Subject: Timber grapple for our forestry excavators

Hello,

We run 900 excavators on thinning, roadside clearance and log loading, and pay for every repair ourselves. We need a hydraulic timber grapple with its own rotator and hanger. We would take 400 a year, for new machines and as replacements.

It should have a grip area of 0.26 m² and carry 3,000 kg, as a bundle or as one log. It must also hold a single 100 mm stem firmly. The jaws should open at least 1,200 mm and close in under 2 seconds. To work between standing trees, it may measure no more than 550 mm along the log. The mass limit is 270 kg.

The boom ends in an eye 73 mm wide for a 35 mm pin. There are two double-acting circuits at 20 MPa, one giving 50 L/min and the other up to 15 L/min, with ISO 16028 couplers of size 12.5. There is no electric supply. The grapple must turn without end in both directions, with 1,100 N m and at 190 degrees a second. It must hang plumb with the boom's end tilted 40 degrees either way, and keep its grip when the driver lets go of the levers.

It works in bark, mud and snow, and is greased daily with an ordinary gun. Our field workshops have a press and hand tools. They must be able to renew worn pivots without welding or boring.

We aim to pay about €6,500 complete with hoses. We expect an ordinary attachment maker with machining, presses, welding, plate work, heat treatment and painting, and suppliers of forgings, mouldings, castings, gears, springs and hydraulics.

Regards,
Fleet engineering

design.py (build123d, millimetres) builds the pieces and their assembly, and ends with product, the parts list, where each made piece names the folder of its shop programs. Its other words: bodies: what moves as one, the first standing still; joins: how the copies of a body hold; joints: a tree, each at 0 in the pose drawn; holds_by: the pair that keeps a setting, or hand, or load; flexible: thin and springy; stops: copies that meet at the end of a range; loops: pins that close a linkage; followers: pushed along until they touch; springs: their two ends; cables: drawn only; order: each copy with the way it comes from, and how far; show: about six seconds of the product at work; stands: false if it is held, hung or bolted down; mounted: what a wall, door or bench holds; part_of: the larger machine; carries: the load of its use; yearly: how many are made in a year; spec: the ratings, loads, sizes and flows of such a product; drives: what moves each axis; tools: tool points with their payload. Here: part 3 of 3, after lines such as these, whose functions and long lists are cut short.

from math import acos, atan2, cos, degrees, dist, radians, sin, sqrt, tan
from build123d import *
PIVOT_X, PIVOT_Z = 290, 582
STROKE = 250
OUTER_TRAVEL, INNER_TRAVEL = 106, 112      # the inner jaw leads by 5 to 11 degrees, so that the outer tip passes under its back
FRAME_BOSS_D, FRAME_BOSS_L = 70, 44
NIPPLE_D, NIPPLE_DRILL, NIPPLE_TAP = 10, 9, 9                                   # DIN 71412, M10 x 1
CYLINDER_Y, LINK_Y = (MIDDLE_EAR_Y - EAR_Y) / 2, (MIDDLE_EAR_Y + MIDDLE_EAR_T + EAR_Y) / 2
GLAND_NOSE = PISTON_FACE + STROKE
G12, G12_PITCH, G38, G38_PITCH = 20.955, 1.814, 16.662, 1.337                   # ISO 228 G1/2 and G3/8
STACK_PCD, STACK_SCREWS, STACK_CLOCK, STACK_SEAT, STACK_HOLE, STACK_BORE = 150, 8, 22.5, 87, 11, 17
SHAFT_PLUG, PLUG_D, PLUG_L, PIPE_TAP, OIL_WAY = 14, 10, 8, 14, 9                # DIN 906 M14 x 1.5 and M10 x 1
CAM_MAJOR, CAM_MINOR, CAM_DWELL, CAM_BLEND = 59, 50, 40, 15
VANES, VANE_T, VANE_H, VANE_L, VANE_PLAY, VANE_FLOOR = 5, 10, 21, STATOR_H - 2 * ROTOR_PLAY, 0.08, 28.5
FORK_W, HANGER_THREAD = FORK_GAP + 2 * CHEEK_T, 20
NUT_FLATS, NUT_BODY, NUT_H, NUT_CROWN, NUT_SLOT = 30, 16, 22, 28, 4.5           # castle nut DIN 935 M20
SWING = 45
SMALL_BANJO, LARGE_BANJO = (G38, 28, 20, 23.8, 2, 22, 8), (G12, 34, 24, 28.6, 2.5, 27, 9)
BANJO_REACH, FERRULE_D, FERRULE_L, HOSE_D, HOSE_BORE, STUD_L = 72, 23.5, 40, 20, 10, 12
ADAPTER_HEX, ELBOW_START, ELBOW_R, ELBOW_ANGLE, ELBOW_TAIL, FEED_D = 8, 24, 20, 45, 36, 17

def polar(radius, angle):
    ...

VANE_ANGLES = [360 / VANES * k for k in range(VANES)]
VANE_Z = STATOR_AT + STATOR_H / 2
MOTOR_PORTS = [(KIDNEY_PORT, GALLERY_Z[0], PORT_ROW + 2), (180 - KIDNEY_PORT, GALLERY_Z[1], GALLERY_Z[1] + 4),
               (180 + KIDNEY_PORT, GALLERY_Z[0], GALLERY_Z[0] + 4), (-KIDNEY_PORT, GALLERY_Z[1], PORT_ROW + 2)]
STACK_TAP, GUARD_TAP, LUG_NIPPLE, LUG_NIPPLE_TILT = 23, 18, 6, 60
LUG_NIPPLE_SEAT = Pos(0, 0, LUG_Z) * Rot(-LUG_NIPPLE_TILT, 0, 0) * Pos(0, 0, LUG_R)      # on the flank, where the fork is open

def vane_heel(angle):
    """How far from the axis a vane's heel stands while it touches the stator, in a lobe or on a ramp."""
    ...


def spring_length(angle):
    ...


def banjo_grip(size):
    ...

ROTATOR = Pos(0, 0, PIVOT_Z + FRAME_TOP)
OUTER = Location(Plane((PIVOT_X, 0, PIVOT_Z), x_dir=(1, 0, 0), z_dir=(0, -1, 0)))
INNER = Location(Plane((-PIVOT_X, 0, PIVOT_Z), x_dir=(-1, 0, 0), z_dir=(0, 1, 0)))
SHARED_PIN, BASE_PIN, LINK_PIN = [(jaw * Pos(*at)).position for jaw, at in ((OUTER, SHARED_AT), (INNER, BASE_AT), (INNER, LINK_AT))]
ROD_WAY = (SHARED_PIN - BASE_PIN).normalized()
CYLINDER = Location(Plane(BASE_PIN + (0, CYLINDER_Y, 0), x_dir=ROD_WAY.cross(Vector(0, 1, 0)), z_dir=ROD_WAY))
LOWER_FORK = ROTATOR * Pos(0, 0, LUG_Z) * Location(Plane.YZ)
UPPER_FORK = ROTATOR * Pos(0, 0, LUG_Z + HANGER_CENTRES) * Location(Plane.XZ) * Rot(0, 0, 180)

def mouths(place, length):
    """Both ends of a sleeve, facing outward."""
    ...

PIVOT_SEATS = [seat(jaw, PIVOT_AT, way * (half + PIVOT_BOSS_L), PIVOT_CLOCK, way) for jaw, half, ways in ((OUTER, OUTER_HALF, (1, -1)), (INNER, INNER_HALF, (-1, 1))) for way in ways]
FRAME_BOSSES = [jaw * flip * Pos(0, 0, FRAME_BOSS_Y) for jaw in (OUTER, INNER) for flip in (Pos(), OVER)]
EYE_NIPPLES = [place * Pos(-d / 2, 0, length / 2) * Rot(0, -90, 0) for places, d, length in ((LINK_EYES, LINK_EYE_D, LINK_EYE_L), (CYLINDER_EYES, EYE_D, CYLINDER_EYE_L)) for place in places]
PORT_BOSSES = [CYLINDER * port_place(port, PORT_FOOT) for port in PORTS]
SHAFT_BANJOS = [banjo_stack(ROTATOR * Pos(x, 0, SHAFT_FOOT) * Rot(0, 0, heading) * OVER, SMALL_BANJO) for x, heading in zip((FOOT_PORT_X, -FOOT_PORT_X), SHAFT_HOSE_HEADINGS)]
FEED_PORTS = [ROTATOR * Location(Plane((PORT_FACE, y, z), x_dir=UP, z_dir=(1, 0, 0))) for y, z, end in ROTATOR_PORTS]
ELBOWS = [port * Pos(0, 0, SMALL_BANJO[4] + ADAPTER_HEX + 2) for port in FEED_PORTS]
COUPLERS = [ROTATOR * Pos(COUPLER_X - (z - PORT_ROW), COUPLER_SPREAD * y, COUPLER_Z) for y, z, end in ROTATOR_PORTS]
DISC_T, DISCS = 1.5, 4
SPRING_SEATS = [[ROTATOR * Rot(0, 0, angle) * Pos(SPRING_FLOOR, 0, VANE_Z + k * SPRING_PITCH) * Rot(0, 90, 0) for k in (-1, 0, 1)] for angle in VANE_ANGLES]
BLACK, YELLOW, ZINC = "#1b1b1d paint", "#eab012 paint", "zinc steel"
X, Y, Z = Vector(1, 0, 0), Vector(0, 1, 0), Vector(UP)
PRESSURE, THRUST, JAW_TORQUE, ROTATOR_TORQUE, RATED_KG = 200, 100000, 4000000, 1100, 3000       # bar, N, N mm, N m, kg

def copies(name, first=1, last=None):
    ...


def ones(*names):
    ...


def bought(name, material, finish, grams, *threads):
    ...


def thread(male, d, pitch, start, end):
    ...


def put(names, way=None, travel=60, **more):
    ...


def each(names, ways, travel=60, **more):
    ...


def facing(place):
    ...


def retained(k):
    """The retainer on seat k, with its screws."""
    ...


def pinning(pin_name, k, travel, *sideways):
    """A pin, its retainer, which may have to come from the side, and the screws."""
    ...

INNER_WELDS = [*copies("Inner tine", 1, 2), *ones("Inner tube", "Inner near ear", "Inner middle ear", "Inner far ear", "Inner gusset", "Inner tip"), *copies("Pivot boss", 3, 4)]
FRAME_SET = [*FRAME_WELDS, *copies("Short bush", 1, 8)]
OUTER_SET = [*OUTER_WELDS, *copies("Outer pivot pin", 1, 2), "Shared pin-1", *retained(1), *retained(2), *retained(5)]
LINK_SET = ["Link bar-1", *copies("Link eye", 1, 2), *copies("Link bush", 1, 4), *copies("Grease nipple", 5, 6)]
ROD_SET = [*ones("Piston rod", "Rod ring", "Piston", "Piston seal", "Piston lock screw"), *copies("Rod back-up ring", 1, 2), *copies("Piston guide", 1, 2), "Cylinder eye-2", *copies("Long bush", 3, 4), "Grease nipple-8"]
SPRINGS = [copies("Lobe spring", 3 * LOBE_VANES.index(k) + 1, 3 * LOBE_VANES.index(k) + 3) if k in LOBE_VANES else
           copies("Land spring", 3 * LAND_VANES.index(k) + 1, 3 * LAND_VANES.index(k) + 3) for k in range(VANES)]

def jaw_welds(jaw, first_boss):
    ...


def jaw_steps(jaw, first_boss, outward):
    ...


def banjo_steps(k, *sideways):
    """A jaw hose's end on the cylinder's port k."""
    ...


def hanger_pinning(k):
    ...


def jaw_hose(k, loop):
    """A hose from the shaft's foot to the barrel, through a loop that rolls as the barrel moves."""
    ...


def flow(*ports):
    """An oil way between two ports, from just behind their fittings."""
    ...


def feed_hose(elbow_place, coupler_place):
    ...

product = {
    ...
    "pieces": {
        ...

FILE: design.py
        "Piston seal": bought("double-acting piston seal 80 x 69 x 8, 40 MPa", "TPU", "#2a62b8 plastic", 12),
        "Rod seal": bought("rod seal 56 x 66 x 8, 40 MPa", "TPU", "#2a62b8 plastic", 9),
        "Wiper": bought("rod wiper ISO 6195 A, 56 x 64 x 5 / 7.5", "TPU", "#2a62b8 plastic", 4),
        "Swivel seal": bought("rotary seal 40 x 47 x 3.2, 30 MPa", "TPU", "#2a62b8 plastic", 2),
        "Shaft seal": bought("rotary pressure seal 70 x 80 x 9 with acetal back-up ring, 30 MPa", "TPU", "#2a62b8 plastic", 12),
        "V ring": bought("V-ring 70", "rubber NBR", "black rubber", 8),
        "Piston guide": {**bought("split guide tape 9.7 x 1.5, bronze-filled, for bore 80", "PTFE", "#8a5a36 plastic", 11), "flexible": True},
        "Rod guide": {**bought("split guide tape 14.8 x 1.5, bronze-filled, for rod 56", "PTFE", "#8a5a36 plastic", 12), "flexible": True},
        "Gland ring": bought("O-ring 74 x 3.5", "rubber NBR", "black rubber", 3),
        "Rod ring": bought("O-ring 39.5 x 3", "rubber NBR", "black rubber", 1),
        "Gland back-up ring": {**bought("split back-up ring 74.4 x 80 x 1.4", "PTFE", "white plastic", 2), "flexible": True},
        "Rod back-up ring": {**bought("split back-up ring 40.2 x 45 x 1.4", "PTFE", "white plastic", 1), "flexible": True},
        "Stack ring": bought("O-ring 125 x 2.5", "rubber NBR", "black rubber", 2),
        # Cap screws are class 12.9 and the flange's bolts 10.9. Screws, plugs, piston and gland go in with thread-locker.
        "Retainer screw": {"bought": "ISO7380 M8x16", "finish": "blackened steel"},
        "Piston lock screw": {"bought": "ISO4026 M8x10", "finish": "blackened steel"},
        "Flange bolt": {"bought": "ISO4017 M16x70"},
        "Flange washer": {"bought": "ISO7089 M16"},
        "Long clamp screw": {"bought": "ISO4762 M16x100"},
        "Short clamp screw": {"bought": "ISO4762 M16x60"},
        "Stack screw": {"bought": "ISO4762 M10x110"},
        "Guard screw": {"bought": "ISO4762 M10x20", "finish": "blackened steel"},
        "Wedge nut": {"bought": "ISO7040 M12"},
        "Hanger nut": bought("castle nut DIN 935 M20", "bolt steel 23MnB4", ZINC, 75, thread(False, HANGER_THREAD, 2.5, 0, NUT_BODY)),
        "Split pin": bought("split pin ISO 1234, 4 x 36", "mild steel S235", ZINC, 4),
        "Dowel": {"bought": "ISO2338 8x70"},
        "Hanger washer": bought("large washer ISO 7093, 21 x 60 x 4", "mild steel S235", ZINC, 78),
        "Conical washer": bought("conical washer 12.2 x 28 x 1.5", "spring steel", "blackened steel", 4),     # dished springs that follow the wedge up, drawn flat
        "Grease nipple": bought("grease nipple DIN 71412 M10 x 1", "mild steel S235", ZINC, 8, thread(True, NIPPLE_D, 1, 0, -5.5)),
        "Lug nipple": bought("grease nipple DIN 71412 M6 x 1", "mild steel S235", ZINC, 4, thread(True, LUG_NIPPLE, 1, 0, -5.5)),
        "Gallery plug": bought("taper plug DIN 906 M10 x 1", "mild steel S235", "blackened steel", 4, thread(True, PLUG_D, 1, 0, -PLUG_L)),

        "Shaft plug": bought("taper plug DIN 906 M14 x 1.5", "mild steel S235", "blackened steel", 8, thread(True, SHAFT_PLUG, 1.5, 0, -PLUG_L)),
        "Small bonded seal": bought("bonded seal washer G3/8", "mild steel S235", ZINC, 3),
        "Large bonded seal": bought("bonded seal washer G1/2", "mild steel S235", ZINC, 5),
        "Small banjo": bought("banjo hose end G3/8, DN12", "mild steel S235", ZINC, 190),
        "Large banjo": bought("banjo hose end G1/2, DN12", "mild steel S235", ZINC, 220),
        "Small banjo bolt": bought("banjo bolt G3/8", "bolt steel 23MnB4", ZINC, 60, thread(True, G38, G38_PITCH, -banjo_grip(SMALL_BANJO) + 2, -banjo_grip(SMALL_BANJO) - STUD_L)),
        "Large banjo bolt": bought("banjo bolt G1/2", "bolt steel 23MnB4", ZINC, 125, thread(True, G12, G12_PITCH, -banjo_grip(LARGE_BANJO) + 2, -banjo_grip(LARGE_BANJO) - STUD_L)),
        "Port adapter": bought("straight adapter G3/8 x G3/8", "mild steel S235", ZINC, 50, thread(True, G38, G38_PITCH, 0, -STUD_L - SMALL_BANJO[4]),
                               thread(True, G38, G38_PITCH, ADAPTER_HEX, ADAPTER_HEX + STUD_L)),
        "Hose elbow": bought("45 degree hose end with swivel nut G3/8, DN10", "mild steel S235", ZINC, 110, thread(False, G38, G38_PITCH, 0, STUD_L - 2)),
        "Quick coupler": bought("flat-face quick coupler ISO 16028, DN12.5, with hose tail", "mild steel S235", ZINC, 270),
    },
    "bodies": {
        "boom": ["Boom bush-1", *copies("Quick coupler", 1, 4)],
        "hanger": [*copies("Hanger cheek", 1, 4), *copies("Hanger pin", 1, 2), *copies("Hanger washer", 1, 2), *copies("Hanger nut", 1, 2),
                   *copies("Pin stop", 1, 2), *copies("Split pin", 1, 2)],
        "housing": [*ones("Top cover", "Stator", "Bottom cover", "Thrust bearing", "Shaft bush", "Journal bush", "Shaft seal", "Lug nipple", "Port guard"), *copies("Stack ring", 1, 2), *copies("Dowel", 1, 2),
                    *copies("Swivel seal", 1, 2), *copies("Gallery plug", 1, 4), *copies("Stack screw", 1, STACK_SCREWS), *copies("Lug bush", 1, 2), *copies("Guard screw", 1, 3),
                    *copies("Small bonded seal", 5, 8), *copies("Port adapter", 1, 4), *copies("Hose elbow", 1, 4)],
        "frame": [*FRAME_SET, *ones("Flange", "Wedge", "Wedge nut", "Rotor shaft", "Shaft plug", "Shim", "Shaft washer", "V ring"), *copies("Flange washer", 1, 4), *copies("Flange bolt", 1, 4),
                  *ones("Long clamp screw", "Short clamp screw"), *copies("Conical washer", 1, DISCS), *copies("Small bonded seal", 1, 4), *copies("Small banjo", 1, 2), *copies("Small banjo bolt", 1, 2),
                  *[name for names in SPRINGS for name in names]],
        "outer jaw": [*OUTER_SET, *copies("Grease nipple", 1, 2)],
        "inner jaw": [*INNER_WELDS, *copies("Inner pivot pin", 1, 2), "Base pin-1", "Link pin-1", *retained(3), *retained(4), *retained(6), *retained(7), *copies("Grease nipple", 3, 4)],
        "link": LINK_SET,
        "barrel": [*ones("Barrel", "Base cap", "Cylinder eye", "Gland", "Gland ring", "Gland back-up ring", "Rod guide", "Rod seal", "Wiper"), *copies("Port boss", 1, 2), *copies("Long bush", 1, 2), "Grease nipple-7",
                   *copies("Large bonded seal", 1, 4), *copies("Large banjo", 1, 2), *copies("Large banjo bolt", 1, 2)],
        "rod": ROD_SET,
        **{f"vane {k + 1}": [f"Vane-{k + 1}"] for k in range(VANES)},
    },
    # Welds are MAG fillets, but the ears are welded through from both sides and the base cap has a V butt weld; quenched plate and the rod are preheated.
    # The cylinder's eyes have 10 mm fillets round their cradles: 45 MPa under the opening pull.
    # The link's eyes have 12 mm fillets all round the bar's ends.
    # The hanger's cheeks have 8 mm fillets in all four corners of each crossing: 9 MPa under the rated load.
    # The beads and the ears' weld bevels aren't drawn
    "joins": [
        ["Rotator seat-1", "Frame hood-1", "weld"],
        *[[plate, side_name, "weld"] for plate in [*ones("Frame hood", "Rotator seat", "Belly plate"), *copies("Belly rib", 1, 2)] for side_name in ones("Near side", "Far side")],
        *[[plate, "Belly plate-1", "weld"] for plate in [*copies("Saddle", 1, 2), *copies("Belly rib", 1, 2)]],
        *[[boss, side_name, "weld"] for boss, side_name in zip(copies("Frame boss", 1, 4), ones("Near side", "Far side", "Far side", "Near side"))],
        *jaw_welds("Outer", 1), *jaw_welds("Inner", 3),
        *[[f"Pivot spacer-{k}", f"Outer tine-{k}", "weld"] for k in (1, 2)],
        *[[f"Link eye-{k}", "Link bar-1", "weld"] for k in (1, 2)],
        ["Base cap-1", "Barrel-1", "weld"], ["Cylinder eye-1", "Base cap-1", "weld"], ["Cylinder eye-2", "Piston rod-1", "weld"],
        *[[f"Port boss-{k}", "Barrel-1", "weld"] for k in (1, 2)],
        *[[lower, upper, "weld"] for lower in copies("Hanger cheek", 1, 2) for upper in copies("Hanger cheek", 3, 4)],
        ["Pin stop-1", "Hanger cheek-1", "weld"], ["Pin stop-2", "Hanger cheek-3", "weld"],
        *[[f"Short bush-{k + 1}", f"Frame boss-{k // 2 + 1}", "press"] for k in range(8)],
        *[[f"Link bush-{k + 1}", f"Link eye-{k // 2 + 1}", "press"] for k in range(4)],
        *[[f"Long bush-{k + 1}", f"Cylinder eye-{k // 2 + 1}", "press"] for k in range(4)],
        *[[name, "Top cover-1", "press"] for name in copies("Lug bush", 1, 2)],
        *[[name, "Stator-1", "press"] for name in copies("Dowel", 1, 2)],
        ["Journal bush-1", "Top cover-1", "press"], ["Shaft bush-1", "Bottom cover-1", "press"], ["Thrust bearing-1", "Bottom cover-1", "press"],
        ["Shaft washer-1", "Rotor shaft-1", "press"], ["Flange-1", "Rotor shaft-1", "clamp"],
    ],
    "joints": [
        # Both swings hang plumb by their weight and have no stop. The feed hoses, 560 long or more, need 460 with both swings at their ends
        {"name": "side swing", "type": "hinge", "on": "boom", "moves": "hanger", "at": UPPER_FORK.position, "axis": Y, "range": [-SWING, SWING], "holds_by": "load"},
        {"name": "fore swing", "type": "hinge", "on": "hanger", "moves": "housing", "at": LOWER_FORK.position, "axis": X, "range": [-SWING, SWING], "holds_by": "load"},
        {"name": "rotator", "type": "hinge", "on": "housing", "moves": "frame", "at": ROTATOR.position, "axis": Z},
        # Jaws, link and base eye don't turn all round: the stroke takes the jaws through OUTER_TRAVEL and INNER_TRAVEL
        {"name": "outer jaw", "type": "hinge", "on": "frame", "moves": "outer jaw", "at": OUTER.position, "axis": Y},
        {"name": "inner jaw", "type": "hinge", "on": "frame", "moves": "inner jaw", "at": INNER.position, "axis": -Y},
        {"name": "link", "type": "hinge", "on": "outer jaw", "moves": "link", "at": SHARED_PIN + Y * LINK_Y, "axis": Y},
        {"name": "base eye", "type": "hinge", "on": "inner jaw", "moves": "barrel", "at": CYLINDER.position, "axis": Y},
        {"name": "cylinder", "type": "slide", "on": "barrel", "moves": "rod", "at": (CYLINDER * Pos(0, 0, GLAND_NOSE)).position, "axis": ROD_WAY, "range": [0, STROKE]},
        *[{"name": f"vane {k + 1}", "type": "slide", "on": "frame", "moves": f"vane {k + 1}", "at": (ROTATOR * Pos(polar(vane_heel(angle), angle) + Z * VANE_Z)).position,
           "axis": polar(1, angle), "range": [VANE_FLOOR - vane_heel(angle), CAM_MAJOR - VANE_H - vane_heel(angle)]} for k, angle in enumerate(VANE_ANGLES)],
    ],
    "loops": [{"between": ["link", "inner jaw"], "at": LINK_PIN + Y * LINK_Y, "axis": Y},
              {"between": ["rod", "outer jaw"], "at": SHARED_PIN + Y * CYLINDER_Y, "axis": Y}],
    "stops": [{"joint": "cylinder", "at": 0, "between": ["Piston-1", "Base cap-1"]}, {"joint": "cylinder", "at": STROKE, "between": ["Piston-1", "Gland-1"]}],
    "followers": [{"joint": f"vane {k + 1}", "between": [f"Vane-{k + 1}", "Stator-1"], "toward": 1} for k in range(VANES)],
    "springs": [{"copy": name, "from": ["frame", place.position], "to": [f"vane {k + 1}", (place * Pos(0, 0, spring_length(angle))).position]}
                for k, angle in enumerate(VANE_ANGLES) for name, place in zip(SPRINGS[k], SPRING_SEATS[k])],
    # The cylinder's force is for closing; it opens with 51 kN
    "drives": [{"joint": "rotator", "by": ["Stator-1", "Vane-1"], "rated": ROTATOR_TORQUE, "peak": ROTATOR_TORQUE, "speed": 190},
               {"joint": "cylinder", "by": ["Barrel-1", "Piston rod-1"], "rated": THRUST, "peak": THRUST, "speed": 160}],
    "tools": [{"on": "Belly plate-1", "at": [0, 0, PIVOT_Z - 380], "payload_kg": RATED_KG}],
    # Supply: two double-acting circuits of the carrier at 20 MPa; its valves are the drivers, and centring them stops the tool. Nothing is electric.
    #   Turning, 11 to 15 L/min: feed hoses 1 and 3, the top cover's risers and galleries, to the two pairs of motor ports.
    #   Closing, 49 L/min: feed hose 2, the ring between the swivel seals, the shaft's plugged bore and the first jaw hose, to the cylinder's base.
    #   Opening: feed hose 4, the room above the shaft, its open bore and the second jaw hose, to the rod side.
    # Hoses are compact tight-bend ones in abrasion sleeves, bursting above 84 MPa; the jaw hoses bend to R65 and the feed hoses to R50.
    # The closing hose, 520 long, rolls in an upright loop beside the barrel and ends under it.
    # The opening hose, 580 long, rolls in a level loop above the barrel, out of the left portal. Neither crosses a fitting's path.
    # They hang free between their ends, and their loops move half as far as the barrel; the points between only give their shape
    "cables": [
        jaw_hose(0, [("frame", (140, -108, 122), (0.15, -0.3, -1)), ("barrel", (100, -46, -50), (-1, 0.9, -0.35))]),
        jaw_hose(1, [("frame", (-144, -74, 164), (-1, 0, -0.25)), ("barrel", (-222, -18, 136), (-0.45, 1, -0.1)), ("barrel", (-200, 78, 100), (1, 0.7, -0.5))]),
        *[feed_hose(*ends) for ends in zip(ELBOWS, COUPLERS)],
    ],
    # All weldments are welded, bored or honed, and painted before any bush or pin goes in; here each stands where it joins the rest
    # Banjos, elbows and couplers come crimped on their hoses. The jaw hoses go onto the shaft first, and onto the cylinder once it is pinned
    # Seals that go in "opened" are closed rings, folded or stretched into their grooves
    # A ring compressor holds the vanes in until the stator slides it off; a chamfer on the cam would let oil round them
    "order": [
        put("Frame hood-1"), put("Rotator seat-1", -Z), put("Near side-1", -Y),
        {"group": "belly", "steps": [put("Belly plate-1"), put(copies("Belly rib", 1, 2), Z), *each(copies("Saddle", 1, 2), (-Z, -Z))]},
        put("@belly", -Z, 80), put("Far side-1", Y),
        *each(copies("Frame boss", 1, 4), [facing(place) for place in FRAME_BOSSES]),
        *each(copies("Short bush", 1, 8), [facing(mouth) for place in FRAME_BOSSES for mouth in mouths(place, FRAME_BOSS_L)], 25),
        {"group": "rotator", "steps": [
            put("Bottom cover-1"), put("Shaft bush-1", Z), put("Shaft seal-1", in_place="opened"), put("Thrust bearing-1", Z), put("Stack ring-1", Z, 15),
            {"group": "rotor", "steps": [
                put("Rotor shaft-1"), put("Shaft plug-1", Z, 15), put("Shim-1", -Z, 170), put("Shaft washer-1", -Z, 170),
                *[step for k, angle in enumerate(VANE_ANGLES) for step in (put(SPRINGS[k], polar(1, angle), 45), put(f"Vane-{k + 1}", polar(1, angle), 45))]]},
            put("@rotor", Z, 170),
            {"group": "stator", "steps": [put("Stator-1"), put("Stack ring-2", Z, 15), put(copies("Dowel", 1, 2), Z, 70)]},
            put("@stator", Z, 150),
            {"group": "top cover", "steps": [
                put("Top cover-1"), put(copies("Swivel seal", 1, 2), in_place="opened"), put("Journal bush-1", -Z, 40), *each(copies("Lug bush", 1, 2), (X, -X), 40),
                put("Lug nipple-1", facing(LUG_NIPPLE_SEAT), 15), *each(copies("Gallery plug", 1, 4), [polar(1, port[0]) for port in MOTOR_PORTS], 15)]},
            put("@top cover", Z, 90), put(copies("Stack screw", 1, STACK_SCREWS), -Z, 130), put("V ring-1", -Z, 110),
            put("Flange-1", -Z, 110), put("Wedge-1", X, 180), *[put(name, -X) for name in [*copies("Conical washer", 1, DISCS), "Wedge nut-1"]],
            put(ones("Long clamp screw", "Short clamp screw"), -X, 150)]},
        put("@rotator", Z, 110), put(copies("Flange washer", 1, 4), Z, 20), put(copies("Flange bolt", 1, 4), Z, 80),
        put(["Small bonded seal-1", "Small bonded seal-3"], -Z, 20), put(copies("Small banjo", 1, 2), -Z, 30), put(["Small bonded seal-2", "Small bonded seal-4"], -Z, 20),
        put(copies("Small banjo bolt", 1, 2), -Z, 40),
        {"group": "outer jaw with cylinder and link", "steps": [
            *jaw_steps("Outer", 1, X), put(copies("Pivot spacer", 1, 2), -X, 120),
            {"group": "link", "steps": [
                put("Link bar-1"), *each(copies("Link eye", 1, 2), (-Y, Y)), *each(copies("Link bush", 1, 4), (Y, -Y, Y, -Y), 25),
                *each(copies("Grease nipple", 5, 6), [facing(place) for place in EYE_NIPPLES[:2]], 15)]},
            {"group": "cylinder", "steps": [
                put("Barrel-1"), *each(copies("Port boss", 1, 2), [facing(place) for place in PORT_BOSSES]), put("Base cap-1", -ROD_WAY), put("Cylinder eye-1", -ROD_WAY),
                *each(copies("Long bush", 1, 2), (-Y, Y)), put("Grease nipple-7", -ROD_WAY, 15),
                {"group": "rod", "steps": [
                    put("Piston rod-1"), put("Cylinder eye-2", ROD_WAY), *each(copies("Long bush", 3, 4), (-Y, Y)), put("Grease nipple-8", ROD_WAY, 15),
                    {"group": "gland", "steps": [
                        put("Gland-1"), put("Rod guide-1", in_place="opened"), put("Rod seal-1", in_place="opened"), put("Wiper-1", in_place="opened"), put("Gland ring-1", -ROD_WAY, 30),
                        put("Gland back-up ring-1", in_place="opened")]},
                    put("@gland", -ROD_WAY, 400), put("Rod ring-1", -ROD_WAY), put(copies("Rod back-up ring", 1, 2), in_place="opened"),
                    {"group": "piston", "steps": [put("Piston-1"), put("Piston seal-1", in_place="opened"), put(copies("Piston guide", 1, 2), in_place="opened")]},
                    put("@piston", -ROD_WAY, 70), put("Piston lock screw-1", Plane(CYLINDER).x_dir, 20)]},
                put("@rod", ROD_WAY, 400)]},
            put("@link", -X, 120), put("@cylinder", -X, 120), *pinning("Shared pin-1", 5, 340)]},
        put("@outer jaw with cylinder and link", path=[(X + Z) * 18, X * 90, Z * 14, X * 720]), *pinning("Outer pivot pin-1", 1, 140), *pinning("Outer pivot pin-2", 2, 140),
        {"group": "inner jaw", "steps": jaw_steps("Inner", 3, -X)},
        put("@inner jaw", -X, 250), *pinning("Base pin-1", 6, 310, Z * 200), *pinning("Link pin-1", 7, 310, -X * 90),
        *pinning("Inner pivot pin-1", 3, 110), *pinning("Inner pivot pin-2", 4, 110),
        *each(copies("Grease nipple", 1, 4), [facing(place) for place in PIVOT_SEATS], 15), *banjo_steps(1, -X * 400), *banjo_steps(2, Z * 50, X * 400),
        put(copies("Small bonded seal", 5, 8), X), put(copies("Port adapter", 1, 4), X),
        put("Port guard-1", Z, 170), put(copies("Guard screw", 1, 3), Z), put(copies("Hose elbow", 1, 4), path=[X * 14, (X + Z) * 50]),
        {"group": "hanger", "steps": [put("Hanger cheek-1"), put(copies("Hanger cheek", 3, 4), Z), put("Hanger cheek-2", -Z), *each(copies("Pin stop", 1, 2), (X, -Y))]},
        put("@hanger", Z, 90), *hanger_pinning(1), put("Boom bush-1", Z, 80), *hanger_pinning(2), put(copies("Quick coupler", 1, 4), Z),
    ],
    "show": [{"move": {"rotator": 50}, "seconds": 1}, {"move": {"cylinder": STROKE}, "seconds": 1.7}, {"move": {"rotator": -90, "side swing": 8, "fore swing": -6}, "seconds": 1.3},
             {"move": {"rotator": 0, "side swing": 0, "fore swing": 0}, "seconds": 1}, {"move": {"cylinder": 0}, "seconds": 1.3}],
    "carries": [{"on": ["Outer tip-1", "Inner tip-1"], "newtons": 10 * RATED_KG}],
    "spec": {
        "grams": 238000,
        "flows": [flow(FEED_PORTS[1], SHAFT_BANJOS[0][0]), flow(FEED_PORTS[3], SHAFT_BANJOS[1][0])],
        "mates": [["Top cover-1", "G3/8"], ["Port boss-1", "G1/2"]],
        "work": [{"drive": "cylinder", "by": "fluid", "out": jaw, "travel": travel, "newtons": JAW_TORQUE, "rated": THRUST} for jaw, travel in (("outer jaw", OUTER_TRAVEL), ("inner jaw", INNER_TRAVEL))],
        "loads": [{"in": "Barrel-1", "bar": PRESSURE}, {"in": "Stator-1", "bar": PRESSURE}],
    },
}
